# Folding camera quadcopter

**Who it is for**
- Travellers and first-time pilots who want steady video from the air, from a drone that fits a coat pocket.
- We will tool and assemble it on our own lines and sell it through electronics chains.

**Business targets**
- 60,000 a year.
- Factory cost of at most €60, with battery.

**Size, mass and flight**
- Under 250 g ready to fly.
- Folded: within 180 × 105 × 70 mm.
- 3.7 V nominal supply, the pack voltage our stores handle. Hover on 24 W, for 15 minutes.
- It must still climb when the battery is down to 3.5 V.

**Camera**
- A wide view in 4K and a closer one in 1080p, sent to a phone by WiFi.
- The picture stays steady about all three axes. It looks from 30° up to straight down, and corrects at least 40° of roll and 20° of yaw.

**Flying aids and safety**
- Holds its place indoors over a floor.
- Notices obstacles ahead, behind, above and at both sides.
- The power button cuts the drives even if the software hangs.

**Handling**
- Opened and folded by hand. A user may push an open arm against its stop with 10 N at the motor.
- A hard landing puts 6 N on one foot.
- Propellers and battery are changed without tools.
- The battery charges outside the aircraft from a USB-C lead, and refuses to charge when it is freezing or hot.

**Environment**
- Dry weather, 0 to 40 °C, indoors and out.

# The design

**What the brief comes down to**

I aim at 190 g. The sum of the pieces is estimated nearer 217 g, so I size flight for that: 0.217 × 9.81 = 2.1 N, or 0.53 N a rotor. Fifteen minutes at 24 W take 6.0 Wh. The hard cases on the ground are 10 N at an open arm's motor and 6 N under one foot.

**1. Large rotors, because the cell is small.**
A 1,800 mAh cell of 41 g holds 1.8 × 3.7 = 6.7 Wh. Propellers 130 mm across suit it. At 100 mm the power to hold the same thrust rises by a factor of about 1.3, to 31 W, and 15 minutes would take 7.8 Wh.

**2. Motors wound for one cell.**
Each propeller sits directly on a bought 1503 outrunner of 4,000 rpm/V, with two ball bearings.
- Hover is estimated at 7,600 rpm and 4.2 mN m, against 5 mN m rated.
- Full throttle on a full cell is estimated at 10,500 rpm, 8 mN m (the motor's peak) and 1 N a rotor, 1.9 times the weight.
- A 2,900 rpm/V winding loses because it generates 7,600 / 2,900 = 2.6 V in hover, which leaves only 1.1 V to drive the current. The chosen one generates 1.9 V.

**3. Two folds on two levels.**
The front arms swing 110° rearward about vertical axes. The rear arms turn 180° about level axes, down and forward, and end upside down beneath the front ones. With all four on one level, the arms would lie side by side. Each flank would grow by at least one 7.6 mm beam, from 95 to 110 mm overall, past the 105 mm limit. The low rear pods also serve as feet, so only the front needs legs. The price is a fixed order: blades, rear arms, front arms.

**4. Hinges that hold without a lock.**
- A front arm turns on a post below and in a bridge above, about 9.5 mm apart. A 6 N landing at 86.5 mm gives 55 N at each. The 3 mm high collar takes this at about 3 MPa, the 4 mm post at about 7 MPa.
- A rear arm's 8 mm journal lies between half seats in the frame and a screwed cap. Its lug is the stop. A hand's 10 N acts 76 mm from the axis, and the lug takes it about 4.8 mm out: 158 N on 2.4 × 3.2 mm, or 21 MPa. The journal then presses on the cap and its two screws with 148 N.
- One sprung plunger design serves all four hinges, which the cost aim favours. It rests on the ramp of a notch, so it keeps pressing the arm against its stop.

**5. Propellers that fold and twist off.**
At full speed a 0.78 g blade with its centre 29 mm out pulls 0.00078 × 0.029 × 1,100² = 27 N. It turns on a 1.6 mm rivet shoulder over 2.6 mm of nylon: 6.5 MPa. The hub is pushed down over the motor's post and turned 55°, and a spring lifts it on to two claws. Thrust pulls the same way, so flight seats the hub.

With the same claws on all motors, a propeller of the wrong hand would fit too, push down and flip the aircraft at take-off. So the two claws stand 180° apart for clockwise propellers and 150° for the others. The slots give only 4°, and the wrong hub stays off. This costs a second hub mould and motor cap, and leaves the 150° hub about 0.02 g mm out of balance, a pull of 0.02 N at full speed.

**6. A camera that hangs soft and turns directly.**
Three 0902 brushless motors drive pan, roll and tilt, without gears or their backlash. Weight asks an estimated 0.4 mN m at worst, from the roll motor; each is rated at 2 mN m. Bolted rigidly, the camera would feel the rotors' 127 Hz. Four silicone balls of 0.2 N/mm under 17 g give √(800 / 0.017) / 2π = 35 Hz.

**7. A battery that slides in at the tail.**
The 33.4 × 76 × 14.5 mm pack runs under two pairs of ramped rails. The latch is a 2.1 mm tongue of the frame. Bending it by its 1 mm barb strains the root by 1.5 × 2.1 × 1 / 21.1² = 0.7 %. The plug sits on its own board, screwed to the frame. On the main board, each insertion would push on the gyro, which hangs on rubber grommets.

**8. Sensing to a price.**
Two corner cameras look ahead, one looks at the floor, and a range sensor looks up. Sides and tail get infrared lamps and receivers. Cameras there would need more modules and a larger processor, and the €60 decides against them. The button works a transistor in the supply through a hardware latch, with no software between.

**9. Wires through the axes.**
Motor, lamp and antenna leads run in covered channels and leave through hollow hinges, so folding only twists them. Five flat cables pass the hollow pan motor; three go on through the roll motor.

**How the pieces are made**
- At 60,000 a year all plastic pieces are injection moulded. Frame walls are 1.2 mm, and the skins of hood, deck and belly 1.0 mm.
- Shells, arms, covers and legs: ABS, tough and easy to screw, glue and weld.
- Hubs: PA6-GF30. Blades: PA6, which bends before it breaks. Plungers: acetal. Windows and lenses: PC.
- Most pieces open in a plain two-part mould. The frame, rear arms, yoke and pan arm need slides.
- Rivets are cold headed and nickel plated; springs are coiled.
- Circuit boards are FR4, etched and reflowed in panels.
- Bought: all motors, camera and WiFi modules, cell, plugs, dampers, bearing and screws.

**Order of assembly**
1. Build the arms with motors, wires, lamps and covers; add the legs in front.
2. Screw the nose to the frame. Fit the front arms and plungers, then the bridge.
3. Fit dampers, plate, gimbal and gimbal board.
4. Fit the power board, then hood and deck, screwed from below.
5. Turn it over. Fit WiFi module and main board, then the rear arms with their caps, then the belly.
6. Twist on the propellers and slide in the battery.

For service, the belly's six screws open the way to the main board. Blades are riveted, so a broken one means a new propeller.

**Check against the brief**
- Under 250 g: met by estimate, 217 g; over my own 190 g aim. To be weighed.
- Folded size: met, about 159 × 95 × 63 mm with the camera level, and under 170 mm long however the camera hangs.
- 3.7 V: met.
- 24 W and 15 minutes: missed by estimate, and to be tested. Hover alone uses 90 % of the cell. Video, gimbal and lamps add their 3 W on top, and controller, radio and sensors 3.3 V × 0.6 A = 2 W. That makes 29 W, which the cell's 6.7 Wh feed for under 14 minutes. The pieces must shed 31 g: at 217 × (19 / 24)^(2/3) = 186 g, 4 g below my own aim, the rotors hover on 19 W. Where, and at what loss of stiffness, has to be worked out.
- Climb at 3.5 V: estimated thrust 1.5 times the weight; to be tested.
- Camera views: met by the module. Angles: met with the aircraft level, 35° up to 90° down, ±45° roll, ±27° pan. Missed with the nose raised, when the view stops short of straight down by that angle, and with it lowered more than 5°, when the view stops short of 30° up. The tilt must travel further at both ends; the room for it has to be worked out. Steadiness and WiFi video: to be tested.
- Holding place and obstacle sensing: all directions are fitted; to be tested, as is stray light between lamp and receiver behind each side window.
- Power cut without software: met.
- Tool-free propellers and battery: met. A propeller of the wrong hand doesn't go on.
- USB-C charging outside the aircraft: met. At 0.5 A it takes over 3.6 hours. A thermistor on the cell lets the charger refuse when it is freezing or hot; the limits are to be tested.
- Opened and folded by hand: met, in the fixed order.
- 10 N on an arm: 21 MPa at the rear lug and an estimated 21 MPa at the rear arm's root; to be tested, with the hinge caps' screws and the front arms.
- 6 N on a foot: about 7 MPa at the front post; at the rear lug 6 × 77 / 4.8 = 96 N, or 13 MPa; to be tested.
- Dry use at 0 to 40 °C: to be tested. Motors and vents are unsealed.
- €60: not costed. Moulded ABS, shared hinge parts, one cell and infrared sensors serve it. Bought parts, moulding and assembly have to be priced before release.
- Volume: the processes suit 60,000 a year.

Still open: a throttle step draws about 28 A for 50 ms, above the plug's 16 A and the cell's 27 A ratings for steady current. Their makers must confirm that pulse, or the controller must soften the step.

A trade-off I accept: the camera hangs limp when the power is off.

You won't find two changes in the model that follows: the lower weight and the longer tilt. Both hold up its release, because your brief asks for them.

design.py (build123d, millimetres) builds the pieces and their assembly, and ends with product, the parts list, where each made piece names the folder of its shop programs. Its other words: bodies: what moves as one, the first standing still; joins: how the copies of a body hold; joints: a tree, each at 0 in the pose drawn; after: joints that move first; holds_by: the pair that keeps a setting, or hand, or load; stops: copies that meet at the end of a range; followers: pushed along until they touch; springs: their two ends; cables: drawn only; order: each copy with the way it comes from, and how far; show: about six seconds of the product at work; comes_out: pulls right out; limbs: a latch, tab or flap that bends as part of its piece; yearly: how many are made in a year; spec: the ratings, loads, sizes and flows of such a product; drives: what moves each axis; tools: tool points with their payload; balances: it walks, flies, swims or balances. Part 1 of 4:

FILE: design.py
"""Folding camera quadcopter of the under-250 g class: four direct-drive rotors on folding arms, and a twin camera on a three-axis gimbal under the nose."""
import functools
import math

from build123d import *


# ---- Mouldings and screws. Heights of body and arms are from the floor; the nose points to -y.
WALL, SKIN = 1.2, 1  # the skin is the outer wall of hood, deck and belly
DRAFT = 0.8
PLAY = 0.2
PILOT, CLEAR, BOSS, WELL, SCREW_LENGTH = 1.35, 1.9, 3.6, 4, 5  # for 1.7 self-tapping screws
SMALL_PILOT, SMALL_CLEAR, SMALL_BOSS, SMALL_WELL, SMALL_LENGTH = 1.1, 1.6, 3, 3.1, 4  # for 1.4 self-tapping screws
SPIGOT_D, SPIGOT, SPIGOT_FIT = 3.3, 1, 0.1  # a boss enters a socket or collar of its mate, and so locates it
FLOAT = 0.5  # one pair of bosses locates each long shell; the holes and sockets of the others are so much wider
SHUT_OFF = 3.5  # the lean of faces where the mould's halves shut on each other

# ---- Body
SEAM_Y, SEAM_Z, SEAM_SLOPE = -46, 49.5, 4  # the joint between the frame and the top shells falls to the tail
KEEL_Z, BELLY_Z = 19, 10  # the joint between frame and belly, and the underside
NOSE_Y, TAIL_Y = -88, 62
FOOT_HALF, FOOT_TAPER = 21.6, 0.015  # half width of the frame's lower edge at the chin, and its fall to the tail
CHIN_Y = -57
BODY = [  # y, half width; top z, crease x, z, hollow beside it, upper knee x, z; lower knee x, z, neck x, z
    (-86, 28.2, 57.6, 14, 57.3, 0.1, 27.3, 56.5, 27.5, 47, 22.9, 44),
    (-75, 29.8, 61.2, 16.2, 60.5, 0.5, 29.1, 59.1, 29.1, 45.6, 22.9, 42.3),
    (-64, 31.2, 62.2, 17.3, 61.3, 1, 30.5, 58.2, 30.5, 43.4, 22.9, 36.8),
    (-52, 32, 61.9, 17.7, 61, 1, 31.4, 57.8, 31.4, 40.4, 22.8, 32.8),
    (-42, 31.8, 61.1, 17.8, 60.2, 0.8, 31.2, 57.6, 31.2, 40.6, 22.7, 33),
    (-34, 27.8, 60.3, 17.8, 59.4, 0.6, 27.2, 57.2, 27.2, 43, 22.3, 37.5),
    (-26, 22.9, 59.5, 17.6, 58.6, 0.2, 22.4, 56, 22.6, 43, 22, 37.5),
    (-14, 22.5, 58.8, 17.2, 57.9, 0.1, 22, 54, 22.2, 41, 21.8, 35),
    (0, 22.3, 57.8, 16.9, 56.9, 0.1, 21.9, 52.6, 22, 40, 21.5, 34),
    (34, 21.6, 53.2, 16.2, 52.5, 0.1, 21, 50, 21.3, 38, 20.9, 32),
    (45, 21.2, 51.2, 15, 50.6, 0.1, 18.4, 46, 21, 37, 20.6, 31),
    (64, 20.6, 47.6, 13.8, 47.4, 0.1, 17.6, 43.8, 20.4, 36, 20.1, 30)]
NOSE_SEAM = [(12.5, -84), (25, -75), (40, -75)]  # in plan, from the middle outward
DECK_SEAM = [(17.7, -33), (24, -21), (40, -21)]
SEAM_GAP = 0.15
MASK = [  # x; face y, top z, bottom z; back y, top z, bottom z
    (0, NOSE_Y, 56.2, 46.6, -82.5, 59.1, 44.9), (11, NOSE_Y, 56.2, 46.6, -82.5, 58.9, 44.9), (15, -88.4, 57.2, 45.9, -80.5, 59.2, 44.6),
    (18, -87.6, 58.8, 45, -78.5, 59.6, 43.8), (22, -85, 59.5, 44.4, -75.5, 59.9, 43), (25.5, -82.7, 58.9, 45.4, -73.5, 59.3, 44),
    (28, -81.1, 57.2, 47.4, -73.5, 57.8, 46.2), (29.3, -79, 55.3, 49.3, -73.5, 56.1, 48.2), (29.9, -76, 54, 50.6, -73.5, 54.4, 50.2)]
EYE, EYE_TOE, EYE_D, EYE_DEPTH, EYE_LENS_D = (22.8, -84.5, 52.6), 33, 11.2, 3.4, 7.6  # corner lenses
VENT_Y, VENT_HALF, VENT_FLOOR, VENT_ROOF, VENT_FINS, VENT_PITCH = -75, 11.4, 58.3, 60.1, 11, 1.9
VENT_SCOOP = [(-90, 14), (-82, 13.3), (-78, 12.6), (-76, 11.9), (VENT_Y, 11.2)]  # y, half width of its floor
BUTTON_Y, BUTTON_Z, BUTTON_D, RING_D, DISH_D, RING_SEAT = -14, 58.7, 6.6, 10.2, 12.2, 57
BUTTON_TRAVEL, BUTTON_FLOAT = 0.25, 0.3  # the button rests on the switch, with room over its flange, so no tolerance holds the switch down
SIDE_X, SIDE_Y, SIDE_SILL, SIDE_PAD = 20.6, -8.2, 49.8, (2.2, 15.4, 4.9)  # inner face, middle and sill of each side pad; its thickness, length and height
SIDE_SENSORS, LAMP_CELL = (-9, -3), 5  # y of the receiver and of the lamp behind it, and the length of the lamp's cell
TAIL_WINDOW, TAIL_WINDOW_SIZE = (0, 56, 47.6), (11.6, 5)
TAIL_EAR, EAR_R, EAR_HIGH = (12.2, 57.5, 47.6), 3.4, 1.7

# ---- Inside the frame
NOSE_FLOOR, SHELF, FLOOR = 45.3, 38.3, 23.6  # undersides of the three decks
BAY_HALF, STEP_Y, SHELF_END = 20.2, -55, -38
MASK_LUG = (7, -80, 52.4)
HOOD_SCREWS = [(12.6, -66.8, NOSE_FLOOR + WALL), (5.8, -46, 48.8)]  # x, y and the height of each seat
DECK_SCREWS = [(14, -24, 46.2), (14, 54, 42.4)]
BELLY_SCREWS = [(18.2, -47), (17.4, 12.5), (10, 46.5)]
GUIDES, DECK_TABS = (-7, 24), (10, 36)  # y of the frame's battery guides with their seam tabs, and of the deck's tabs
BRIDGE_SCREWS = [(15.5, -51.2), (15.5, -40.8)]
BRIDGE_Z, BRIDGE_T, BRIDGE_COLLAR, BRIDGE_WIDTH = 48.8, 1.4, 3, 16.2
DAMPERS, DAMPER_D, DAMPER_NECK, DAMPER_WALL = [(14.2, -77), (11.5, -59.5)], 7.4, 3, 0.5
PLATE_Z, PLATE_FRONT, FLOOR_FRONT = 51, -75, -83.3
HEEL_HALF, HEEL_Y, HEEL_Z, WAY_END = 8.2, -52.8, 14.3, -49.6  # the recess that the gimbal's heel swings in, and the end of the cable way above it
GIMBAL_BOARD_Z, GIMBAL_BOARD_HALF, GIMBAL_BOARD_Y, GIMBAL_BOARD_SCREW, GIMBAL_PLUG = 54.2, 10, (-70.4, -50.4), (7, -59), (0, -53.8)
MAIN_Z, MAIN_T, MAIN_HALF, MAIN_Y = 18, 1, 16.4, (-38.3, 25.4)
MAIN_SCREWS, GROMMET_HOLE, GROMMET_D, GROMMET_LIP, EYELET_D, EYELET_T = [(13.2, -34.5), (13.2, 2.5)], 3.2, 4.8, 1, 2.3, 0.25
ARM_PLUGS, ARM_PITCH = {"front": (5.6, -35), "rear": (5.6, 22.4)}, 1.5  # JST AUH sockets; all the main board's sockets face the belly
MAIN_PLUGS, RADIO_PLUG = {"wifi": (8.5, -12.6), "deck": (0, -12.6), "gimbal": (-7.5, -12.6)}, (14, -18.4)  # JST SH, and U.FL
LEAD_HOLE, HEAVY_HOLE, MAIN_FEED = 0.6, 1.5, (2.2, -7.5)
FLOW_Y, DOWN_LAMP = 1, (7.2, 1)
POWER_Z, POWER_T, POWER_SCREW, POWER_FEED, KEY_PLUG = 28, 1, (8.6, -14.6), (6.5, -26.2), (0, -27.6)
PLUG_Y, PLUG_PINS, PLUG_HOLE, PLUG_WIDTH = -14, (-3.75, -1.25, 1.25, 3.75), 1.3, 11.6
DECK_BOARD_Z, DECK_BOARD_Y, DECK_BOARD_HALF, DECK_BOARD_SCREWS, THIN_BOARD = 49.2, (-25, 8), 18.6, [(10.5, 2), (12.4, -13.5)], 0.8
DECK_PLUGS = {"main": (0, -21.6), "key": (7, -21.6), "tail": (4.2, 4.6), "tail lamp": (-4.2, 4.6)}  # JST SH, underneath
TOP_PLUG, SWITCH_BODY, SWITCH_HIGH = (4.2, 4.6), 5.1, 1.5
SENSOR_BOARD, SENSOR_LANDS, LAMP_BOARD, LAMP_HOLES = (8, 5.6), [(x, 0) for x in (-1.5, 0, 1.5)], (6.4, 4.4), [(0, 0.7), (0, -0.7)]
TAIL_SENSOR, TAIL_EMITTER, EMITTER_D, EMITTER_LONG = (4.6, 59.3, 43.8), (-6.4, 54, 44.4), 3.8, 7
RANGE_BOARD, RANGE_CHIP, TAIL_SEAT = (6.4, 4.4), (4.4, 2.4), 1  # the upward range sensor lies under the tail window
WIFI_Y, WIFI_Z, WIFI_SCREW_X = -50, 28, 11.5
BATTERY_AT, BATTERY, BATTERY_WALL, BATTERY_WING = (0, -11, FLOOR + WALL), (33.4, 76, 14.5), 1.1, 21.2
RAIL_X, RAIL_Z = 9, BATTERY_AT[2] + BATTERY[2] + PLAY
CELL, CELL_Y, THERMISTOR_AT = (30, 56, 11), 17.2, (-9.2, 9)  # the cell has room to swell by 11%
PACK_BOARD_HALF, PACK_BOARD_Y, PACK_BOARD_Z, USB_AT, CHARGE_LAMP = 15.4, (1.3, 15.2), 3.4, (13, 8.25), (12.6, 3.4)
PACK_JOINT, PACK_RIB_Y = 5.5, 9.6  # the guard's board and the charger's meet at this x, between ribs of tray and lid
LATCH_ROOT, LATCH_T, LATCH_HALF, LATCH_BARB, LATCH_END, LATCH_PAD, LATCH_STOP = 44, 2.1, 4.5, 1, 67.5, 6, 21.3  # 4.5 N at its tip frees the battery
LATCH_Y = BATTERY_AT[1] + BATTERY[1] + 0.1  # the barb stands behind the battery

# ---- Arms
FRONT_PIVOT, FRONT_REACH, FRONT_SWEEP, FRONT_FOLD = (26, -46), 88.5, -26, 110
FRONT_HUB_R, FRONT_HUB_Z, FRONT_JOURNAL_D, FRONT_BORE = 5.3, (39.7, 48.6), 6.4, 4.2
FRONT_POD_TOP = 43.2
FRONT_ARM = [(0, 5.2, 48.5), (9, 5.3, 48.5), (16, 4.6, 48.5), (24, 4.8, 49.6), (44, 4.8, 48.3), (66, 4.7, 46.6), (75, 5, 45.3), (80, 6, 43.6), (84.5, 7.9, 42.4)]  # along, half width, top
FRONT_UNDER = [(-8, 39.7), (14, 39.7), (20.3, 35.4), (73, 34), (78.5, 33), (105, 33)]  # along, underside
FRONT_COVER_SCREWS = [(27, 2.4), (66, 2.4)]
REAR_HINGE, REAR_TOE, REAR_KNUCKLE = (24.3, 29, KEEL_Z), -21, 4.5
REAR_REACH, REAR_SWEEP, REAR_FOLD = 83.5, 44, 180
REAR_JOURNAL_D, REAR_TIP_D, REAR_BORE, CAM_R, LUG_R, LUG_T = 8, 6.4, 4, 5, 7, 5.6
HINGE_SCREWS = [(-3.8, -10.7), (-1.2, 12)]  # of each hinge cap, in the hinge's own axes
LUG_AT, CAM_AT, SEAT_END = (-4, -1.6), (-9.6, -5.7), -11.1  # along the hinge axis, from the shoulder's face
REAR_POD_TOP = 15.4
REAR_ARM = [(0, 4.8, 23.6), (14, 4.5, 22.7), (30, 3.8, 21.6), (64, 3.8, 18.4), (69.5, 4, 17.8), (74.5, 5.3, 15.8), (79.5, 7.8, 14.6)]
REAR_UNDER = [(-14, 13.2), (8, 13.2), (20, 10.8), (66, 7), (73.5, 5.2), (100, 5.2)]
REAR_COVER_SCREWS, REAR_LEDGE = [(30, 1.5), (58, 1.5)], (0.3, 1.3)
COVER_T, COVER_SINK, COVER_HEAD, COVER_LENGTH = 1.4, 0.15, 2.6, 4.5  # the covers' 1.4 screws are countersunk
POD_R, POD_DEEP, POD_CUP, POD_FLOOR = 9.3, 8.8, 2.4, 1.4
MOTOR_CANT = 2.5  # all four rotors lean outward
POD_SCREWS = [(1.4, 6.4), (1.4, -6.4)]  # a rear pod has only the first, beside its foot
FRONT_LAMP, REAR_LAMP = (-22, 11.7, 10, 3.4), (-28, 9.7, 7, 4.6)  # turn from the arm, reach, width, height
LAMP_BOARD_R = 7.3
LEG_LEAN, LEG_OFFSET = 6, 1.6
LEG_PEG_R, LEG_PEGS = 7.35, (57.5, 98, -98)  # they stand against the pod's wall and bosses
LEG = [(0, 5, 3.7), (-12, 4.6, 3.3), (-32.2, 4, 2.7), (-33.7, 3.6, 2.3), (-34.3, 2.8, 1.6)]  # down its axis, half length, half width
POD_TAPER, TAPER_SHIFT, TAPER_R, LENS_KNEE = 11.7, 1.2, 9.6, 2  # under its bulge a rear pod draws in along a cone; that cone's shift from the axis, and its radius at the cover
FOOT = [(0, 0.2, 4.3, -2, 4), (0.9, -0.6, 5.5, -4.2, 5.2), (2.7, -1.1, 6.9, -6.4, 6), (5, -1.9, 8.6, -8.8, 6.6), (6.2, -3.2, 10, -11, 7.4)]  # height; x and y from and to, from the rear pod's axis
FOOT_ROOM = [(1.2, 0.7, 4.1, -2.4, 3.6), (3, 0.1, 5.5, -4.4, 4.8), (6.7, -0.6, 6.6, -6.4, 5.4)]
NOTCH, SPRING_D, SPRING_WIRE, SPRING_FITTED, SPRING_FREE = 0.9, 3.6, 0.5, 6.5, 8.3  # detents
PLUNGER, PLUNGER_WIDE, PLUNGER_LONG, CHEEK_T, CHEEK_LONG, NOSE_WIDE = 4, 5.8, 3.6, 1, 5.2, 3.4  # two cheeks beside the spring guide it over 7.6
RAMP, NOSE_FLAT, FRONT_PAST_CENTRE, REAR_PAST_CENTRE = 40, 0.6, 0.7, 0.3  # the plunger stays on one ramp of its notch, and so presses the arm on its stop

# ---- Motors and propellers; heights are from the motor's mounting face
BELL_D, BELL_Z, CAP_D, CAP_Z = 18, (3, 11.3), 16.6, 12.8
MOTOR_SCREW_R, MOTOR_THREAD, MOTOR_PITCH, MOTOR_SCREW_LONG, MOTOR_WASHER_D, SHAFT_D = 4.5, 1.6, 0.35, 3, 4.2, 2
STATOR_D, STATOR_Z, TEETH, POLES = 15, (5.2, 8.2), 12, 14
BEARING_D, BEARING_W, BEARING_Z = 5, 2.5, (1.2, 7.3)
BLADE_PIVOT, HUB_BASE_Z, ROOT_T, ROOT_D, HUB_CAP_T, HUB_WIDTH = 6, (13.8, 14.9), 2.6, 6.4, 1.4, 6.6
NECK_D, NECK_Z, HUB_MIDDLE_D, HUB_END_D, HUB_POST_D, HUB_SCREW_SINK = 8.6, 11.5, 9.8, 5.6, 4.4, 0.7
RIVET_D, RIVET_HEAD, RIVET_TAIL_D, RIVET_SET = 1.6, (2.4, 0.5), 1.2, (2, 0.35)
MOUNT_D, MOUNT_Z, CLAW_D, CLAW_Z, CLAW_HALF, BAYONET_TURN, HOOK = 4.6, (10.9, 13.3), 6.6, 12.5, 16, 55, 0.35  # the quick release: a post on the motor with two claws
CLAWS_CW, CLAWS_CCW = (0, 180), (0, 210)  # the turn of each claw; the two hands differ, so a propeller doesn't go on the wrong motor
HUB_SPRING_D, HUB_SPRING_WIRE, HUB_SPRING_Z, HUB_SPRING_FREE = 3.3, 0.4, (11, 14), 4.2
BLADE = [  # from the pivot; leading edge y, z; trailing edge y, z; thickness
    (1, 2.7, 0, -2.7, 0, 2.4), (4, 3.2, 0.1, -3, -0.3, 2.3), (6.5, 5, 0.8, -4, -1.3, 1.9), (10, 7.2, 2, -6.8, -3.7, 1.5), (14, 7.4, 2.1, -7.2, -3.6, 1.4),
    (30, 5.6, 1.5, -6.6, -2.2, 1.15), (45, 3.8, 1, -5.9, -1, 0.95), (53, 2.9, 0.9, -5.6, -0.5, 0.85), (57, 1, 0.7, -5.8, -0.3, 0.8), (58.8, -2.5, 0.3, -5.4, -0.2, 0.7)]
BLADE_EDGE, BLADE_SWING = 0.4, (-98, 118)  # back and forward, to where the blade meets the hub
FRONT_PROP_ANGLE, REAR_PROP_ANGLE, BLADE_POSE = 51, 132, [(4, 0), (-4, 0), (0, 0), (0, 0)]

# ---- Camera; its sizes are from the tilt axis
TILT_AXIS = (0, -79, 22.3)
CAMERA_HALF, CAMERA_Z, CAMERA_Y, CAMERA_CORNER, FACE_T = 13.4, (-12.8, 14.8), (-11, 8.6), 6.5, 2.6
MAIN_WINDOW = [(-7.3, -9.1), (8.7, -9.1), (8.7, 5.2), (-7.4, 5.2), (-10.4, -4.8)]
TELE_WINDOW = [(-6.8, 7), (8.7, 7), (8.7, 12.9), (-4.8, 12.9)]
PANE_T, LENS_Z, LENS_D, TELE_LENS, PIN_HOLE, PANE_STEPS = 1.6, -0.8, 8, (3.9, 10), (-9.7, 8), 7
CAMERA_BACK = [(4, 0.2, 0.15), (2, 0.9, 0.35), (0.7, 2, 1), (0, 3.8, 2.6)]  # ahead of the back; drawn in at the sides and below, and on top
COLLAR_D, COLLAR_X, TELE_D, GYRO_BOARD = 15.2, 15.3, 4, (12, 9)
CAMERA_SCREWS, CAMERA_SPIGOT = [(-8.6, 9.4), (8.4, -8.4)], 0.8

# ---- Gimbal; its sizes are from the tilt axis too
PAN_RANGE, ROLL_RANGE, TILT_RANGE = (-27, 27), (-45, 45), (-35, 90)  # a positive tilt looks down
GIMBAL_D, GIMBAL_LONG, GIMBAL_PAD, GIMBAL_BORE, GIMBAL_HUB_D, GIMBAL_PILOT = 11, 5.6, 1.5, 2.6, 4.4, 0.6  # the three motors
GIMBAL_SCREW_R, GIMBAL_THREAD, GIMBAL_PITCH, GIMBAL_SCREW_LONG, GIMBAL_HEAD, GIMBAL_SINK, SEAT_T = 3.7, 1.2, 0.25, 2.5, 2.2, 0.2, 1.4  # their screws and seats
TILT_SHAFT, TILT_FLATS, TILT_BEARING, BEARING_X, STUB_BORE = 3, 3.8, (5, 8, 2), 13.1, 2.8  # an MR85 bearing carries the left side
DRUM_D, DRUM_X, DRUM_CAP_X, DRUM_ROOM_D, DRUM_SCREW = 16, (15.6, 21.1), 22.5, 13.9, (8.6, 2.6)
YOKE_FRONT, YOKE_HIGH, YOKE_ROOT, YOKE_KNEE = 14.7, 9.2, 11.2, 13.4
TUNNEL = (8.2, 9.9, -1.5, 0.9)  # y and z, from and to, of the cables' way into each drum
PAN_Y, PAN_Z, HEAD_WIDE, HEAD_RIM, NECK_WIDE, NECK_FRONT, BACK_WIDE = 6, 20.9, 13.2, 1.3, 11, 17.2, 16  # the pan arm steps from its head to a neck and a wider back
ROLL_FACE = YOKE_FRONT + SEAT_T
ROLL_BASE = ROLL_FACE + GIMBAL_LONG

CUT, KEEP = Mode.SUBTRACT, Mode.INTERSECT
BASE = (Align.CENTER, Align.CENTER, Align.MIN)
SIDES = (1, -1)


# ================================================================ features that many pieces use
def tan(angle):
    return math.tan(math.radians(angle))


def polar(radius, angle):
    return radius * math.cos(math.radians(angle)), radius * math.sin(math.radians(angle))


def along(points, x):
    """The height of a polyline at x."""
    (x0, z0), (x1, z1) = next((p for p in zip(points, points[1:]) if x <= p[1][0]), points[-2:])
    return z0 + (z1 - z0) * (x - x0) / (x1 - x0)


def spot(axis, s, u, v):
    return Vector({"x": (s, u, v), "y": (u, s, v), "z": (u, v, s)}[axis])


def contour(corners, axis, s):
    """A closed outline square to an axis. A corner is (u, v), or (u, v, r) if it is rounded over r; r = None bows the whole side toward it."""
    points, count = [spot(axis, s, *c[:2]) for c in corners], len(corners)
    sizes = [c[2] if len(c) > 2 else 0 for c in corners]

    def leaves(i, j):
        side = points[j % count] - points[i]
        most = side.length * (0.75 if sizes[j % count] == 0 else 0.49)
        return points[i] + side.normalized() * (sizes[i] * most / (sizes[i] ** 4 + most ** 4) ** 0.25)

    edges = []
    for i, size in enumerate(sizes):
        if size is not None:
            j = (i + 1) % count
            if size:
                edges.append(Edge.make_bezier(leaves(i, i - 1), points[i], leaves(i, j)))
            if sizes[j] is None:
                edges.append(Edge.make_bezier(leaves(i, j), points[j], leaves((j + 1) % count, j)))
            else:
                edges.append(Edge.make_line(leaves(i, j), leaves(j, i)))
    return Wire(edges)


def normals(corners):
    """The inward normal of each side of an anticlockwise outline."""
    return [Vector(a[1] - b[1], b[0] - a[0]).normalized() for a, b in zip(corners, corners[1:] + corners[:1])]


def inset(corners, by):
    """An anticlockwise outline with its sides moved inward, by one amount or by one each."""
    ways, out = normals(corners), []
    by = by if isinstance(by, list) else [by] * len(corners)
    for i, corner in enumerate(corners):
        middle = (ways[i - 1] + ways[i]).normalized()
        across = Vector(-middle.Y, middle.X)
        c, s = ways[i].dot(middle), ways[i].dot(across)
        move = middle * ((by[i] + by[i - 1]) / (2 * c)) + across * ((by[i] - by[i - 1]) * s / (2 * (s * s + 0.05 * (1 - abs(s) * 2) ** 2 * (abs(s) < 0.5))))
        size = corner[2] if len(corner) > 2 else 0
        out.append((corner[0] + move.X, corner[1] + move.Y, size and max(size - min(by[i], by[i - 1]) * s / c, 0.4)))
    return out


def eased(rows, count):
    """Rows at even steps, on curves that pass through the given ones and never overshoot them."""
    steps = [math.hypot(b[0] - a[0], max(abs(v - u) for u, v in zip(a[1:], b[1:]))) for a, b in zip(rows, rows[1:])]
    rates = [[(v - u) / h for u, v in zip(a, b)] for a, b, h in zip(rows, rows[1:], steps)]
    slopes = [rates[0], *([2 * p * q / (p + q) if p * q > 0 else 0 for p, q in zip(a, b)] for a, b in zip(rates, rates[1:])), rates[-1]]
    out = []
    for i in range(count):
        s, k = i * sum(steps) / (count - 1), 0
        while k < len(steps) - 1 and s > steps[k]:
            s, k = s - steps[k], k + 1
        t, h = s / steps[k], steps[k]
        out.append([(1 + 2 * t) * (1 - t) ** 2 * a + t * (1 - t) ** 2 * h * p + t * t * (3 - 2 * t) * b + t * t * (t - 1) * h * q
                    for a, b, p, q in zip(rows[k], rows[k + 1], slopes[k], slopes[k + 1])])
    return out


def lofted(rows, section, axis, count, wall=0.0, opens=()):
    """A smooth solid through section(*row). With wall: the room inside it, which breaks out through the sides listed in opens."""
    rows = eased(rows, count)
    outlines, wires = [section(*row) for row in rows], []
    for k, corners in enumerate(outlines):
        if wall:
            a, b = max(k - 1, 0), min(k + 1, count - 1)
            drift = [Vector(q[0] - p[0], q[1] - p[1]) / (rows[b][0] - rows[a][0]) for p, q in zip(outlines[a], outlines[b])]
            rates = [way.dot(drift[i] + drift[(i + 1) % len(drift)]) / 2 for i, way in enumerate(normals(corners))]
            corners = inset(corners, [-wall if i in opens else wall * min(math.hypot(1, rate), 1.5) for i, rate in enumerate(rates)])
        wires.append(contour(corners, axis, rows[k][0]))
    return Solid.make_loft(wires)


def mirrored(half):
    """An outline from its right half, given from the bottom up."""
    return list(half) + [(-c[0], *c[1:]) for c in half[::-1] if c[0]]


def prism(corners, s0, s1, draft=0.0, axis="z"):
    """An outline extruded from s0 to s1; with draft it narrows on the way, with negative draft it widens."""
    if not draft:
        return Solid.extrude(Face(contour(corners, axis, s0)), spot(axis, s1 - s0, 0, 0))
    if sum(a[0] * b[1] - a[1] * b[0] for a, b in zip(corners, corners[1:] + corners[:1])) < 0:
        corners = corners[::-1]
    if draft < 0:
        corners, s0, s1, draft = inset(corners, abs(s1 - s0) * tan(draft)), s1, s0, -draft
    if any(len(c) > 2 and c[2] != 0 for c in corners):
        return Solid.make_loft([contour(corners, axis, s0), contour(inset(corners, abs(s1 - s0) * tan(draft)), axis, s1)], ruled=True)
    rings = [[spot(axis, s, *c[:2]) for c in ring] for s, ring in ((s0, corners), (s1, inset(corners, abs(s1 - s0) * tan(draft))))]
    sides = [[rings[0][i - 1], rings[0][i], rings[1][i], rings[1][i - 1]] for i in range(len(corners))]
    return Solid(Shell([Face(Wire.make_polygon(ring)) for ring in rings + sides])).fix()


def oblong(u0, u1, v0, v1, r=0):
    (u0, u1), (v0, v1) = sorted((u0, u1)), sorted((v0, v1))
    return [(u0, v0, r), (u1, v0, r), (u1, v1, r), (u0, v1, r)]


def block(x0, x1, y0, y1, z0, z1, draft=0.0, r=0):
    """A rib, pad or pocket that stands on z0."""
    return prism(oblong(x0, x1, y0, y1, r), z0, z1, draft)


def post(u, v, s0, s1, d, draft=0.0, axis="z"):
    """A boss or hole that is d across at s0; with draft it narrows toward s1, with negative draft it widens."""
    plane, length = Plane(origin=spot(axis, s0, u, v), z_dir=spot(axis, s1 - s0, 0, 0)), abs(s1 - s0)
    return Solid.make_cone(d / 2, d / 2 - length * tan(draft), length, plane) if draft else Solid.make_cylinder(d / 2, length, plane)


def pilot_hole(u, v, s0, s1, d=PILOT, axis="z"):
    """The hole for a self-tapping screw, with its lead-in."""
    way = math.copysign(1, s1 - s0)
    return post(u, v, s0, s1, d + 0.06, DRAFT, axis) + post(u, v, s0, s0 + 0.3 * way, d + 0.45, 45, axis)


def socket(u, v, s0, s1, d, axis="z"):
    """The seat of a spigot that is d across, with its lead-in."""
    return post(u, v, s0, s1, d + SPIGOT_FIT, axis=axis) + post(u, v, s0, s0 + math.copysign(0.3, s1 - s0), d + SPIGOT_FIT + 0.55, 45, axis)


def collar(x, y, z0, z1, d):
    """A ring on z0 that takes the end of a boss."""
    return post(x, y, z0 - math.copysign(0.3, z1 - z0), z1, d + 2.1) - socket(x, y, z1, z0, d)


def both(*solids):
    """Features of the right side, with their twins on the left."""
    return [twin for solid in solids for twin in (solid, solid.mirror(Plane.YZ))]


def pairs(points):
    return [(s * x, y) for x, y in points for s in SIDES]


def within(bound, *solids):
    """Features trimmed to a body."""
    return [bit for solid in solids for bit in solid.intersect(bound).solids()]


# ================================================================ places
SEAM = Plane(origin=(0, SEAM_Y, SEAM_Z), x_dir=(1, 0, 0), z_dir=(0, tan(SEAM_SLOPE), 1))
HINGE = Pos(REAR_HINGE) * Rot(0, 0, REAR_TOE)  # right rear hinge: x along its axis, outward; y to the tail
FRONT_ARM_AT = Pos(*FRONT_PIVOT) * Rot(0, 0, FRONT_SWEEP)
REAR_ARM_AT = Pos(REAR_HINGE[:2]) * Pos(*polar(REAR_KNUCKLE, REAR_TOE)) * Rot(0, 0, REAR_SWEEP)
KNUCKLE = REAR_ARM_AT.inverse() * HINGE  # the hinge, as the right rear arm sees it
EYE_AT = Pos(EYE) * Rot(0, 0, EYE_TOE) * Rot(90, 0, 0)  # z along the right corner lens, outward
LEG_IN_POD = Pos(LEG_OFFSET, 0, -POD_DEEP) * Rot(0, LEG_LEAN, 0)
DETENT_LONG = PLUNGER_LONG + SPRING_FITTED - NOTCH  # from a cam's rim to the spring's seat
ROOT_Z = HUB_BASE_Z[1] + PLAY / 2  # underside of a blade's root
HUB_CAP_Z = ROOT_Z + ROOT_T + PLAY / 2
PAN_AT = (0, TILT_AXIS[1] + PAN_Y, TILT_AXIS[2] + PAN_Z)  # the pan motor's base


def seam_z(y):
    return SEAM_Z - (y - SEAM_Y) * tan(SEAM_SLOPE)


def foot_half(y):
    return FOOT_HALF - (y - CHIN_Y) * FOOT_TAPER


def over_seam():
    return SEAM.location * block(-70, 70, -80, 150, 0, 50)


def ahead_of(seam, gap=0.0):
    """All that lies ahead of a seam which is given in plan."""
    return prism(mirrored([(seam[-1][0], -110), *[(x, y + gap) for x, y in seam[::-1]]]), 0, 80)


# ================================================================ the skin: outer bodies, from which the shells are cut
def top_section(y, half, top, crease_x, crease_z, hollow, knee_x, knee_z, *_):
    z, flank = seam_z(y), (0.7 * crease_x + 0.3 * knee_x, 0.7 * crease_z + 0.3 * knee_z - hollow, 3)
    return mirrored([(half + 1.5 * (half - knee_x) / (knee_z - z), z - 1.5), (knee_x, knee_z, 6), flank, (crease_x, crease_z), (0, 2 * top - crease_z, None)])


def frame_section(y, half, *row):
    (knee_x, knee_z, neck_x, neck_z), z = row[6:], seam_z(y)
    return mirrored([(foot_half(y) - 0.05, KEEL_Z - 1), (neck_x, neck_z, 1.5), (knee_x, knee_z, 5), (half + 1.5 * (half - knee_x) / (z - knee_z), z + 1.5)])


@functools.cache
def top_skin(wall=0.0):
    return lofted(BODY, top_section, "y", 34, wall, opens=(8,))


@functools.cache
def frame_skin(wall=0.0):
    return lofted(BODY, frame_section, "y", 30, wall, opens=(3, 7))


@functools.cache
def mask_skin(wall=0.0):
    rows = MASK[:-2] if wall else MASK
    section = lambda x, face, top, bottom, back, back_top, back_bottom: [(face, bottom, 2), (back, back_bottom), (back, back_top), (face, top, 1.6)]
    return lofted([(-r[0], *r[1:]) for r in rows[:0:-1]] + rows, section, "x", 41, wall, opens=(1,))


@functools.cache
def belly_skin(wall=0.0):
    rows = [(BELLY_Z, 4.2, 7.5, 7), (BELLY_Z + 1.2, 2.1, 5.6, 4.4), (BELLY_Z + 4, 0.6, 3.3, 2), (KEEL_Z, 0, 0, 0)]  # z; drawn in at the sides, chin and tail
    if wall:
        rows = [(BELLY_Z + wall, 2.4 + wall, 5.8 + wall, 4.6 + wall), (BELLY_Z + 4, 0.6 + wall, 3.5 + wall, 2.1 + wall), (KEEL_Z + 1, wall - 0.1, wall * 1.2 - 0.6, wall - 0.3)]
    section = lambda z, side, chin, tail: mirrored([(foot_half(CHIN_Y) - side, CHIN_Y + chin, 2.5 - wall), (foot_half(TAIL_Y) - side, TAIL_Y - tail, 2.5 - wall)])
    return lofted(rows, section, "z", 8)


def shoulder_plan():
    """The right rear shoulder and its cap, in the hinge's own axes."""
    return [(-7.2, -14, 2), (0, -14), (0, 8), (3, 12.3, 3), (-1.5, 16.6, 3), (-14.6, 19.4), (SEAT_END, 6.5), (SEAT_END, -6.6), (-7.2, -8.2)]


def arm_skin(rows, under, corner, wall=0.0, ledge=None):
    """An arm's beam, drawn on below its underside; its widths are those at the underside. ledge: how far a step along its top edges goes in, and down."""
    def section(s, half, top):
        z = along(under, max(s, under[0][0]))
        x = half - (top - z) * tan(1)
        edge = [(x + 0.03, top - ledge[1] - 0.2), (x - ledge[0] + 0.03, top - ledge[1]), (x - ledge[0], top, corner)] if ledge else [(x, top, corner)]
        return mirrored([(half + 6 * tan(1), z - 6), *edge])
    return lofted(rows, section, "x", 30, wall, opens=(3,))


@functools.cache
def front_beam(wall=0.0):
    return arm_skin(FRONT_ARM, FRONT_UNDER, 2, wall)


@functools.cache
def rear_beam(wall=0.0):
    return arm_skin(REAR_ARM, REAR_UNDER, 2.4, wall) if wall else arm_skin(REAR_ARM, REAR_UNDER, 1, ledge=REAR_LEDGE)


def below(under, lift=0.0):
    """All that lies below an arm's underside, lifted by so much."""
    return prism([(under[0][0], -10), (under[-1][0], -10), *[(s, z + lift) for s, z in under[::-1]]], -25, 25, axis="y")


def blade_section(r, lead_y, lead_z, trail_y, trail_z, thick):
    """A cambered aerofoil with a round nose and a blunt tail."""
    lead, trail, up = Vector(r, lead_y, lead_z), Vector(r, trail_y, trail_z), Vector(0, 0, 1)
    camber, crest = min(r / 14, 1) * (lead_y - trail_y) * 0.07, lead + (trail - lead) * 0.45
    tail = [trail + up * (side * BLADE_EDGE / 2) for side in SIDES]
    faces = [Edge.make_bezier(lead, lead + up * (side * thick * 0.5), crest + up * (camber + side * thick * 0.75), end) for side, end in zip(SIDES, tail)]
    return Wire([faces[0], Edge.make_line(*tail), faces[1]])


@functools.cache
def blade_skin():
    return Solid.make_loft([blade_section(*row) for row in eased(BLADE, 32)])


def leg_skin(wall=0.0):
    rows = [(3, LEG[0][1] + 0.1, LEG[0][2] + 0.1), *(LEG[1:3] if wall else LEG[1:])]
    section = lambda z, long, wide: [(long, -0.45 * wide, 1), (long, 0.45 * wide, 1), (0.1 * long, wide, 1.5), (-long, 0.6 * wide, 1.3), (-long, -0.6 * wide, 1.3), (0.1 * long, -wide, 1.5)]
    if wall:
        return Solid.make_loft([contour(inset(section(*row), wall), "z", row[0] + 1) for row in (rows[0], rows[-1])], ruled=True)
    return Solid.make_loft([contour(section(*row), "z", row[0]) for row in rows], ruled=True)


def camera_skin(way, wall=0.0):
    """The front (-1) or rear (1) half of the camera's housing."""
    end = CAMERA_Y[way > 0] - way * (FACE_T if way < 0 else WALL) * wall / WALL
    rows = [(1, 0, 0), (end, 0.2, 0.2)] if wall else [(0, 0, 0), (end + 1, 0.2, 0.2), (end + 0.3, 0.45, 0.45), (end, 1, 1)]
    if way > 0:
        rows = [(-bool(wall), 0, 0), *[(end - ahead * (1 - wall / 5), side * (1 - wall / 5), top * (1 - wall / 5)) for ahead, side, top in CAMERA_BACK]]
    rim = oblong(-CAMERA_HALF, CAMERA_HALF, *CAMERA_Z, CAMERA_CORNER)
    return Solid.make_loft([contour(inset(rim, [wall + by for by in (side, side, top, side)]), "y", y) for y, side, top in rows], ruled=True)


# ================================================================ the body
def seam_end():
    return prism([(TAIL_Y, 0), (80, 0), (80, 60), (TAIL_Y - 5, 60), (TAIL_Y - 0.03, seam_z(TAIL_Y) + 1), (TAIL_Y, seam_z(TAIL_Y))], -40, 40, axis="x")


def arm_slot(z0=FRONT_HUB_Z[0] - PLAY, z1=60, grow=0.0):
    """The slot that the right front arm swings in; its two flat ends are the arm's stops."""
    half, turn = FRONT_HUB_R + grow, lambda a, x, y: tuple(Vector(*FRONT_PIVOT) + Vector(x, y).rotate(Axis.Z, a))[:2]
    shut, middle = FRONT_SWEEP + FRONT_FOLD, FRONT_SWEEP + FRONT_FOLD / 2
    plan = [turn(FRONT_SWEEP, 0, -half), turn(FRONT_SWEEP, 22, -half), turn(middle, 30, 0), turn(shut, 22, half), turn(shut, 0, half), turn(middle, -3, 0)]
    lean = DRAFT if grow else -DRAFT
    return (prism(plan, 30, 61, lean) + post(*FRONT_PIVOT, 30, 61, 2 * half + PLAY, lean)) & block(0, 70, -80, 0, z0, z1)


CAM_MIDDLE, CHANNEL_END, CHANNEL_HALF = sum(CAM_AT) / 2, CAM_R + DETENT_LONG, PLUNGER_WIDE / 2 + 0.1


def hinge_seats(way):
    """Half seats for the right rear arm's journal and cam, in the hinge's own axes: in the frame (1) or the cap (-1)."""
    half = PLUNGER / 2 + 0.1
    return [post(0, 0, CAM_AT[1], 1, REAR_JOURNAL_D + PLAY, axis="x"), post(0, 0, SEAT_END - 1, CAM_AT[0], REAR_TIP_D + PLAY, axis="x"),
            post(0, 0, CAM_MIDDLE - half - 0.05, CAM_MIDDLE + half + 0.05, 2 * CAM_R + 0.6, axis="x") & block(CAM_MIDDLE - half, CAM_MIDDLE + half, -9, 9, 0, 7 * way, DRAFT)]


def plunger_channel():
    """The frame walls it for its whole depth, so the loaded spring stays in; a ramp leads the spring on to its seat."""
    half = PLUNGER / 2 + 0.15
    ramp = prism([(CHANNEL_END - 1, -CHANNEL_HALF), (CHANNEL_END + 0.6, -CHANNEL_HALF), (CHANNEL_END - 0.1, 0.1 - SPRING_D / 2), (CHANNEL_END - 1, 0.1 - SPRING_D / 2)], CAM_MIDDLE - half + 0.02, CAM_MIDDLE + half - 0.02, axis="x")
    return [block(CAM_MIDDLE - half - 0.02, CAM_MIDDLE + half + 0.02, 0, CHANNEL_END + 0.03, -CHANNEL_HALF, CHANNEL_HALF, 0.6), ramp]


def hinge_screws():
    return [tuple((HINGE * Pos(place)).position)[:2] for place in HINGE_SCREWS]


def seam_wall(y):
    """Just inside the frame's wall at the seam."""
    return along([row[:2] for row in BODY], y) - WALL - 0.1


def seam_tab(y, way):
    """It crosses the seam and bears on the other shell's wall: up from the frame (1) or down from the deck (-1)."""
    x, z = seam_wall(y) + (WALL - SKIN) * (way > 0), seam_z(y)
    return prism([(x - 1.1, z - 0.3 * way), (x, z - 0.3 * way), (x - 0.05, z + 0.8 * way), (x - 0.4, z + 1.5 * way), (x - 1.1, z + 1.5 * way)], y - 0.5, y + 0.5, axis="y")


def saddle(x, y0, y1, z, top):
    """An infrared lamp is glued in it."""
    return block(x - EMITTER_D / 2 - 1, x + EMITTER_D / 2 + 1, y0, y1, z, top, -DRAFT) - post(x, z, y0 - 1, y1 + 1, EMITTER_D + 0.05, axis="y")


def ear_shafts():
    """The room under each ear that a deck screw is driven through."""
    return both(*[block(x - 3.25, back, y - 2.85, y + 2.85, z - WALL, KEEL_Z - 1, -SHUT_OFF) for (x, y, z), back in zip(DECK_SCREWS, (18.2, BATTERY[0] / 2 + 0.3))])


def heel_way():
    """It opens the step behind the gimbal, for the pan arm's heel, the cameras' cables and the cooling air."""
    return block(-HEEL_HALF - 0.8, HEEL_HALF + 0.8, STEP_Y - 3, WAY_END, SHELF - 0.5, NOSE_FLOOR + WALL + 0.1, SHUT_OFF)


def camera_bay():
    """Its rear end leans, from the shelf's edge to the floor's."""
    front, rear = [block(-BAY_HALF - 0.1, BAY_HALF + 0.1, -95, end, KEEL_Z - 3, roof, 0.6) for end, roof in ((STEP_Y + 0.4, NOSE_FLOOR), (SHELF_END + 3, SHELF))]
    return [front, rear & block(-40, 40, -99, SHELF_END + 0.05, SHELF, KEEL_Z - 4, -SHUT_OFF)]


def behind_frame():
    return prism([(TAIL_Y - 0.3, 0), (90, 0), (90, 60), (TAIL_Y - 0.4, 60), (TAIL_Y, FLOOR + WALL / 2)], -50, 50, axis="x")

@functools.cache
def make_frame():
    floor_top, nose_top, shelf_top = FLOOR + WALL, NOSE_FLOOR + WALL, SHELF + WALL
    px, py = FRONT_PIVOT
    spring_seat, channel = px - FRONT_HUB_R - DETENT_LONG, CHANNEL_HALF
    with BuildPart() as frame:
        add(frame_skin())
        add(frame_skin(WALL), mode=CUT)
        # decks, cheeks, the backs of the arm slots and the pilasters
        cheek = prism([(-90, KEEL_Z - 2), (SHELF_END - 0.5, KEEL_Z - 2), (SHELF_END - 0.5, 35.5), (-54, 35.5), (-62, 39.5), (-73, nose_top - 1), (-90, nose_top - 1)], 19, 27, axis="x")
        decks = [block(-BAY_HALF - 1.4, BAY_HALF + 1.4, -90, STEP_Y + WALL + 0.3, 30, nose_top, DRAFT), block(-BAY_HALF - 1.4, BAY_HALF + 1.4, STEP_Y, SHELF_END, 30, shelf_top, DRAFT),
                 block(-30, 30, SHELF_END - 1, 70, KEEL_Z - 2, floor_top), *both(cheek, block(19.7, 27, SHELF_END - 1, -24.5, 20, 36, DRAFT), arm_slot(31, 52, WALL + 0.5) - arm_slot(36))]
        ears = [block(x - 2.8, 25, y - 3, y + 3, floor_top - 1, z, DRAFT) for x, y, z in DECK_SCREWS]
        guides = [block(BATTERY[0] / 2, 25, y - 0.9, y + 0.9, floor_top - 1, 38, 0.6) for y in GUIDES] + [block(seam_wall(y) - 1.5, 25, y - 0.75, y + 0.75, floor_top + 3, 50, 0.6) for y in GUIDES]
        funnel = prism([(BATTERY[0] / 2 + 0.9, DECK_SCREWS[1][1] + 2), (22, DECK_SCREWS[1][1] + 2), (22, TAIL_Y - 0.5), (19, TAIL_Y - 0.5)], floor_top - 1, 39, 0.6)
        add(within(frame_skin(WALL / 2), *decks, *both(*ears, *guides, funnel)))
        add(over_seam(), mode=CUT)
        # the camera bay and the room of the main board
        add([*camera_bay(), prism(mirrored([(foot_half(SHELF_END) - WALL - 0.05, SHELF_END - 1), (foot_half(TAIL_Y) - WALL - 0.05, TAIL_Y - WALL)]), KEEL_Z - 3, FLOOR, DRAFT)], mode=CUT)
        add(prism([(-95, 10), (CHIN_Y + 6, 10), (-72.3, 42.3), (-95, 42.3)], -40, 40, axis="x"), mode=CUT)
        # rear shoulders with the upper halves of the hinge seats
        shoulder = (HINGE * prism(shoulder_plan(), 0, 8, 2)) & prism([(19.6, KEEL_Z), (32, KEEL_Z), (32, 22), (26, 24.6), (19.6, 25.6)], 0, 70, axis="y")
        add(both(shoulder, HINGE * block(SEAT_END, -3, -CAM_R - 1.6, CHANNEL_END + 1.5, FLOOR + 0.5 - KEEL_Z, 0, DRAFT)))
        lug = (LUG_AT[0] - PLAY, LUG_AT[1] + PLAY)
        add(both(*[HINGE * pocket for pocket in (*hinge_seats(1), block(*lug, -LUG_R - 0.4, LUG_R + 0.4, -1, LUG_T / 2), block(*lug, -3.2, 3.2, 0, 4.3, DRAFT),
                                                 block(CAM_AT[0] - 0.15, CAM_AT[1] + 0.15, -2.8, 2.8, 4, 5.9))]), mode=CUT)
        # front arm slots, pivot posts and plunger channels
        add([*both(arm_slot()), block(-23.4, 23.4, py - 8, py + 8, BRIDGE_Z, 55)], mode=CUT)
        add(within(frame_skin(WALL / 2), *both(post(px, py, 32, shelf_top, 6.4, DRAFT))))
        add(both(post(px, py, shelf_top, shelf_top + 2.5, FRONT_BORE - PLAY) - post(px, py, shelf_top + 2.1, shelf_top + 2.6, 6) + post(px, py, shelf_top + 2.1, shelf_top + 2.5, FRONT_BORE - PLAY, 45),
                 block(spring_seat - WALL - 0.2, px - FRONT_HUB_R - 0.5, py - channel - WALL - 0.2, py + channel + WALL + 0.2, shelf_top - 0.5, shelf_top + PLUNGER + 0.3, DRAFT)))
        add(both(post(px, py, shelf_top + 2.5, 37, 1.8, DRAFT), block(spring_seat, px - FRONT_HUB_R + 1, py - channel, py + channel, shelf_top, 52, -DRAFT)), mode=CUT)
        # bosses and wells
        tower_x, tower_y, tower_z = HOOD_SCREWS[1]
        add(both(*[post(x, y, shelf_top - 0.5, BRIDGE_Z, BOSS + 0.2, DRAFT) for x, y in BRIDGE_SCREWS], post(tower_x, tower_y, shelf_top - 0.5, tower_z, WELL + 2.3, DRAFT),
                 *[post(x, y, FLOOR + 0.5, MAIN_Z + MAIN_T + GROMMET_LIP, BOSS + 0.4, DRAFT) for x, y in MAIN_SCREWS],
                 *[post(x, y, FLOOR + 0.5, KEEL_Z, BOSS + 0.1, DRAFT) for x, y in BELLY_SCREWS[1:] + hinge_screws()[:1]], post(*BELLY_SCREWS[0], SHELF + 0.5, KEEL_Z, BOSS + 0.4, 0.6),
                 *[block(x, foot_half(y) - 0.7, y - 1.1, y + 1.1, top + 0.5, KEEL_Z, 0.6) for (x, y), top in zip(BELLY_SCREWS, (SHELF, FLOOR))],
                 block(19, BAY_HALF + 0.7, STEP_Y + 1.65, STEP_Y + 3.3, SHELF + 0.5, KEEL_Z, 0.6), block(19.2, BAY_HALF + 0.7, STEP_Y - 1.4, STEP_Y + 0.35, NOSE_FLOOR + 0.5, KEEL_Z + 1.5, 0.6),
                 block(BRIDGE_SCREWS[0][0] - 1.6, BRIDGE_SCREWS[0][0] + 1.6, STEP_Y + 0.6, BRIDGE_SCREWS[0][1], shelf_top - 0.5, nose_top, DRAFT),
                 post(*POWER_SCREW, floor_top - 0.5, POWER_Z, BOSS + 0.2, DRAFT), block(POWER_SCREW[0] - 0.75, POWER_SCREW[0] + 0.75, POWER_SCREW[1], BATTERY_AT[1], floor_top - 0.5, floor_top + 2.4)))
        add(both(*[pilot_hole(x, y, BRIDGE_Z, BRIDGE_Z - 6) for x, y in BRIDGE_SCREWS], *[pilot_hole(x, y, MAIN_Z + MAIN_T + GROMMET_LIP, floor_top + 0.1) for x, y in MAIN_SCREWS],
                 pilot_hole(*POWER_SCREW, POWER_Z, FLOOR - 0.1), post(tower_x, tower_y, SHELF - 1, tower_z - WALL, WELL + 0.2, DRAFT)), mode=CUT)
        add(both(*[collar(x, y, z, z + SPIGOT, BOSS - 0.1) for x, y, z in (HOOD_SCREWS[0], DECK_SCREWS[0])], *[seam_tab(y, 1) for y in GUIDES]))
        add(ear_shafts(), mode=CUT)
        add(both(*[post(x, y, z - 2, z + 1, CLEAR + FLOAT * (y > 0)) for x, y, z in HOOD_SCREWS + DECK_SCREWS], *[post(x, y, NOSE_FLOOR - 1, nose_top + 1, DAMPER_NECK) for x, y in DAMPERS]), mode=CUT)
        # ways for the gimbal, the wires and the cooling air, and the latch's tongue with a thick root
        tongue = floor_top - LATCH_T
        add(prism([(LATCH_ROOT - 10, FLOOR + 0.1), (LATCH_ROOT - 6, tongue), (LATCH_ROOT + 3, tongue), (LATCH_ROOT + 6, FLOOR + 0.1)], -BELLY_SCREWS[2][0] + 1, BELLY_SCREWS[2][0] - 1, axis="x"))
        add([post(*PAN_AT[:2], NOSE_FLOOR - 1, nose_top + 1, GIMBAL_D + 2.2), heel_way(), block(-6.6, 6.6, -64.4, STEP_Y - 1, NOSE_FLOOR - 1, nose_top + 1, r=2),
             block(-9.6, 9.6, SHELF_END - 2, -28.5, FLOOR - 1, floor_top + 1, r=1.5), block(-9, 9, -7, 21, FLOOR - 1, floor_top + 1, r=5),
             block(-LATCH_HALF - 2.2, LATCH_HALF + 2.2, TAIL_Y - 3, 70, KEEL_Z - 3, FLOOR, DRAFT), *both(prism([(LATCH_HALF, LATCH_ROOT - 0.5, 1), (LATCH_HALF + 2, LATCH_ROOT - 0.5, 1), (LATCH_HALF + 2, 70), (LATCH_HALF, 70)], FLOOR - 1, floor_top + 1))], mode=CUT)
        add([ahead_of(NOSE_SEAM, SEAM_GAP), block(-20, 20, -90, FLOOR_FRONT, 40, 50), behind_frame(), block(-40, 40, -90, 80, 0, KEEL_Z)], mode=CUT)
        # the latch's barb, the thumb pad that bends it down, and two cheeks that guard it
        add([block(-LATCH_HALF, LATCH_HALF, LATCH_ROOT, LATCH_END, tongue, floor_top),
             prism([(LATCH_Y, floor_top), (LATCH_END, floor_top), (LATCH_Y + 0.5, floor_top + LATCH_BARB), (LATCH_Y, floor_top + LATCH_BARB)], 1 - LATCH_HALF, LATCH_HALF - 1, axis="x"),
             block(-LATCH_HALF, LATCH_HALF, LATCH_END - 1.4, LATCH_END, tongue, FLOOR - LATCH_PAD, DRAFT),
             *both(block(2, 3.2, TAIL_Y + 1.6, LATCH_END - 1, tongue, FLOOR - LATCH_PAD, DRAFT), block(LATCH_HALF + 2.4, LATCH_HALF + 3.7, TAIL_Y - 0.6, LATCH_END + 0.8, FLOOR + WALL / 2, KEEL_Z, DRAFT))])
        # below the keel: the spigots for belly and hinge caps, and the walls of the rear plunger channels
        keel_screws = BELLY_SCREWS + hinge_screws()
        add(both(*[post(x, y, KEEL_Z + 0.5, KEEL_Z - SPIGOT, SPIGOT_D) for x, y in keel_screws], HINGE * block(SEAT_END + 0.08, LUG_AT[0] - 0.25, CAM_R + 0.5, CHANNEL_END + 1.42, 0, 0.1 - CHANNEL_HALF, DRAFT)))
        add(both(*[pilot_hole(x, y, KEEL_Z - SPIGOT, KEEL_Z + SCREW_LENGTH - 1.6) for x, y in keel_screws], *[HINGE * pocket for pocket in plunger_channel()]), mode=CUT)
        # slotted lugs for the nose mask
        lug_x, lug_y, lug_z = MASK_LUG
        add(both(block(lug_x - 3, lug_x + 3, lug_y - 0.1, lug_y + 1.5, nose_top - 0.5, lug_z + 2, DRAFT)))
        add(both(block(lug_x - CLEAR / 2, lug_x + CLEAR / 2, lug_y - 1, lug_y + 2, lug_z - CLEAR / 2, lug_z + 3)), mode=CUT)
    return frame.part


@functools.cache
def top_shell():
    """Hood and deck before the cross seam parts them."""
    room = top_skin(SKIN) - Pos(0, -WALL - 0.1) * seam_end()
    return ((top_skin() - room) & over_seam()) - seam_end() - ahead_of(NOSE_SEAM, SEAM_GAP)


def hanging_boss(x, y, z):
    """A screw boss that hangs from the top shell down to z."""
    return post(x, y, z, 66, BOSS - 0.1, -DRAFT)


def hung(*solids):
    """Features that hang from the top shell, trimmed to the middle of its wall."""
    return within(top_room(), *solids)


@functools.cache
def top_room():
    return top_skin(WALL / 2) + SEAM.location * block(-19, 19, -38, 108, -15, 0)


def vent_scoop(grow=0.0):
    """It flares toward the nose, from round corners at the vent's mouth."""
    section = lambda y, half: mirrored([(half + grow, VENT_FLOOR - grow, 1.2), (half + 2 + grow * 1.4, VENT_FLOOR + 6)])
    return lofted(VENT_SCOOP, section, "y", 16)


@functools.cache
def make_hood():
    with BuildPart() as hood:
        add(top_shell())
        add(ahead_of(DECK_SEAM), mode=KEEP)
        add(hung(vent_scoop(WALL) - ahead_of(NOSE_SEAM, SEAM_GAP), block(-VENT_HALF - 1, VENT_HALF + 1, VENT_Y, VENT_Y + 5, VENT_ROOF, 66),
                   *both(*[hanging_boss(*screw) for screw in HOOD_SCREWS])))
        add([vent_scoop(), block(-VENT_HALF, VENT_HALF, VENT_Y, VENT_Y + 5, VENT_FLOOR, VENT_ROOF)], mode=CUT)
        add(both(*[pilot_hole(x, y, z, z + 6) for x, y, z in HOOD_SCREWS], arm_slot(40, FRONT_HUB_Z[1] + 0.9)), mode=CUT)
    return hood.part


def tail_outline(grow=0.0):
    long, wide = TAIL_WINDOW_SIZE
    return oblong(-long / 2 - grow, long / 2 + grow, TAIL_WINDOW[1] - wide / 2 - grow, TAIL_WINDOW[1] + wide / 2 + grow, 3)


SIDE_AT = Pos(SIDE_X, SIDE_Y, SIDE_SILL) * Rot(0, -SHUT_OFF, 0)  # a side pad leans in with the deck's flank


def side_seats():
    half = SIDE_PAD[1] / 2 + 0.05
    return both(SIDE_AT * block(-0.05, 10, -half, half, 0, 16, -0.6))


def gate_gap():
    """A gap in the tail window's seat, for the stub of the window's gate."""
    front, z = TAIL_WINDOW[1] - TAIL_WINDOW_SIZE[1] / 2, TAIL_WINDOW[2]
    return block(-1.4, 1.4, front - 2, front, z - TAIL_SEAT - 0.5, z + 0.85, DRAFT)


def range_hole():
    """The upward range sensor looks through it."""
    (long, wide), (_, y, z) = RANGE_CHIP, TAIL_WINDOW
    return block(-long / 2 - 0.1, long / 2 + 0.1, y - wide / 2 - 0.1, y + wide / 2 + 0.1, z - TAIL_SEAT - 0.1, z + 0.1)


def tail_notches():
    """The tail's infrared receiver and lamp look out through them."""
    (sensor_x, sensor_y, sensor_z), (lamp_x, _, lamp_z), r = TAIL_SENSOR, TAIL_EMITTER, EMITTER_D / 2 + 0.1
    return [block(sensor_x - 2.4, sensor_x + 2.4, sensor_y - 0.5, 70, 40, sensor_z + 2.2, DRAFT),
            block(lamp_x - r - 0.07, lamp_x + r + 0.07, sensor_y - 0.5, 70, 40, lamp_z + r, DRAFT)]


@functools.cache
def make_deck():
    tail_z, board_top, (sensor_x, sensor_y, _), (lamp_x, lamp_y, lamp_z) = TAIL_WINDOW[2], DECK_BOARD_Z + THIN_BOARD, TAIL_SENSOR, TAIL_EMITTER
    with BuildPart() as deck:
        add(top_shell())
        add(ahead_of(DECK_SEAM, SEAM_GAP), mode=CUT)
        ear = Pos(TAIL_EAR) * Solid.revolve(Face(contour([(0, -1.8), (EAR_R + 0.3, -1.8), (EAR_R, EAR_HIGH, None), (0, EAR_HIGH)], "y", 0)), 360, Axis.Z)
        add(both(ear - top_skin(WALL / 2)))
        # bosses, seats, the cells that shut in the side lamps, and the battery's rails, which ramp down from the mouth past the screw heads
        front, back = SIDE_SENSORS[1] - LAMP_CELL / 2, SIDE_Y + SIDE_PAD[1] / 2 + 0.3
        cell = block(14.2, 24, front - 0.9, back + 0.9, board_top + 0.1, 66, -0.6) - block(15.2, 25, front, back, board_top, 66, 0.6)
        rails = [block(RAIL_X, RAIL_X + 1, y0, y1, RAIL_Z, 66, -0.6) - prism([(y1 - 5.5, RAIL_Z), (y1 + 1, RAIL_Z), (y1 + 1, RAIL_Z + 3.4)], 0, 20, axis="x") for y0, y1 in ((12, 22), (44, TAIL_Y))]
        seats = [block(sensor_x + s * 2.2, sensor_x + s * 3.4, sensor_y, TAIL_Y, 40, 66) & over_seam() for s in SIDES]
        ribs = [block(seam_wall(y) - 1.2, 25, y - 0.6, y + 0.6, seam_z(y) - 1, 66, -0.6) & over_seam() for y in DECK_TABS]
        add(hung(post(0, BUTTON_Y, RING_SEAT, 66, DISH_D + 2), prism(tail_outline(1.2), tail_z - TAIL_SEAT, 66), saddle(lamp_x, lamp_y + 0.5, lamp_y + 4.2, lamp_z, 56),
                 *[rib - Pos(0, -WALL / 2) * seam_end() for rib in both(*rails) + seats],
                 *both(*[hanging_boss(*screw) for screw in DECK_SCREWS], *[hanging_boss(x, y, board_top) for x, y in DECK_BOARD_SCREWS], cell, *ribs)))
        add(both(*[seam_tab(y, -1) for y in DECK_TABS]))
        add(both(*[pilot_hole(x, y, z, z + 4.6) for x, y, z in DECK_SCREWS], *[pilot_hole(x, y, board_top, DECK_BOARD_Z + SCREW_LENGTH + 0.8) for x, y in DECK_BOARD_SCREWS]), mode=CUT)
        # the button's dish, and the windows
        add([post(0, BUTTON_Y, RING_SEAT - 1, 66, RING_D + 0.1), post(0, BUTTON_Y, BUTTON_Z - 0.5, BUTTON_Z + 0.6, RING_D + 0.4, -50),
             prism(tail_outline(0.05), tail_z, 66), range_hole(), gate_gap(), *side_seats(), *tail_notches(), *both(arm_slot(40, FRONT_HUB_Z[1] + 1.4))], mode=CUT)
    return deck.part


def eye_seat(grow, deep):
    """The cone that a lens bezel sits in."""
    return Solid.make_cone(EYE_D / 2 + grow - deep * tan(36), EYE_D / 2 + grow + tan(36), deep + 1, Plane.XY.offset(-deep))


@functools.cache
def make_nose_mask():
    lug_x, lug_y, lug_z = MASK_LUG
    with BuildPart() as mask:
        add(mask_skin())
        add(mask_skin(WALL) & prism(oblong(-27.9, 27.9, 30, 70), -72, -92, DRAFT, axis="y"), mode=CUT)
        add(within(mask_skin(WALL / 2), *both(EYE_AT * eye_seat(1.4, 2.2))))
        add(ahead_of(NOSE_SEAM), mode=KEEP)
        add(both(EYE_AT * eye_seat(0.03, 2.6)), mode=CUT)
        add(both(post(lug_x, lug_z, lug_y - 0.1, NOSE_Y + WALL / 2, BOSS, -DRAFT, "y")))
        add(both(pilot_hole(lug_x, lug_z, lug_y - 0.1, lug_y - 5.5, axis="y")), mode=CUT)
    return mask.part


def make_lens_bezel():
    rim, lens = EYE_D / 2, EYE_LENS_D / 2
    with BuildPart() as bezel:
        with BuildSketch(Plane.XZ):
            Polygon((lens - 0.8, -EYE_DEPTH), (lens + 0.1, -EYE_DEPTH), (lens + 0.2, (lens + 0.2 - rim) / tan(36)), (rim, 0), (rim - 0.1, 0.3), (rim - 0.7, 0.5), (rim - 0.9, 0.3),
                    (lens + 0.4, 0.5), (lens + 0.05, 0.2), (lens + 0.05, -0.7), (lens - 0.8, -0.7), align=None)
        revolve(axis=Axis.Z)
    return bezel.part


def make_corner_lens():
    r = EYE_LENS_D / 2
    with BuildPart() as lens:
        with BuildSketch(Plane.XZ):
            with BuildLine():
                Polyline((0, 2.1), (0, 0), (r, 0), (r, 1))
                Polyline((0, 2.1), (1.1, 2.05), (1.2, 1.9), (1.4, 2))
                ThreePointArc((1.4, 2), (2.7, 1.62), (r, 1))
            make_face()
        revolve(axis=Axis.Z)
    return lens.part
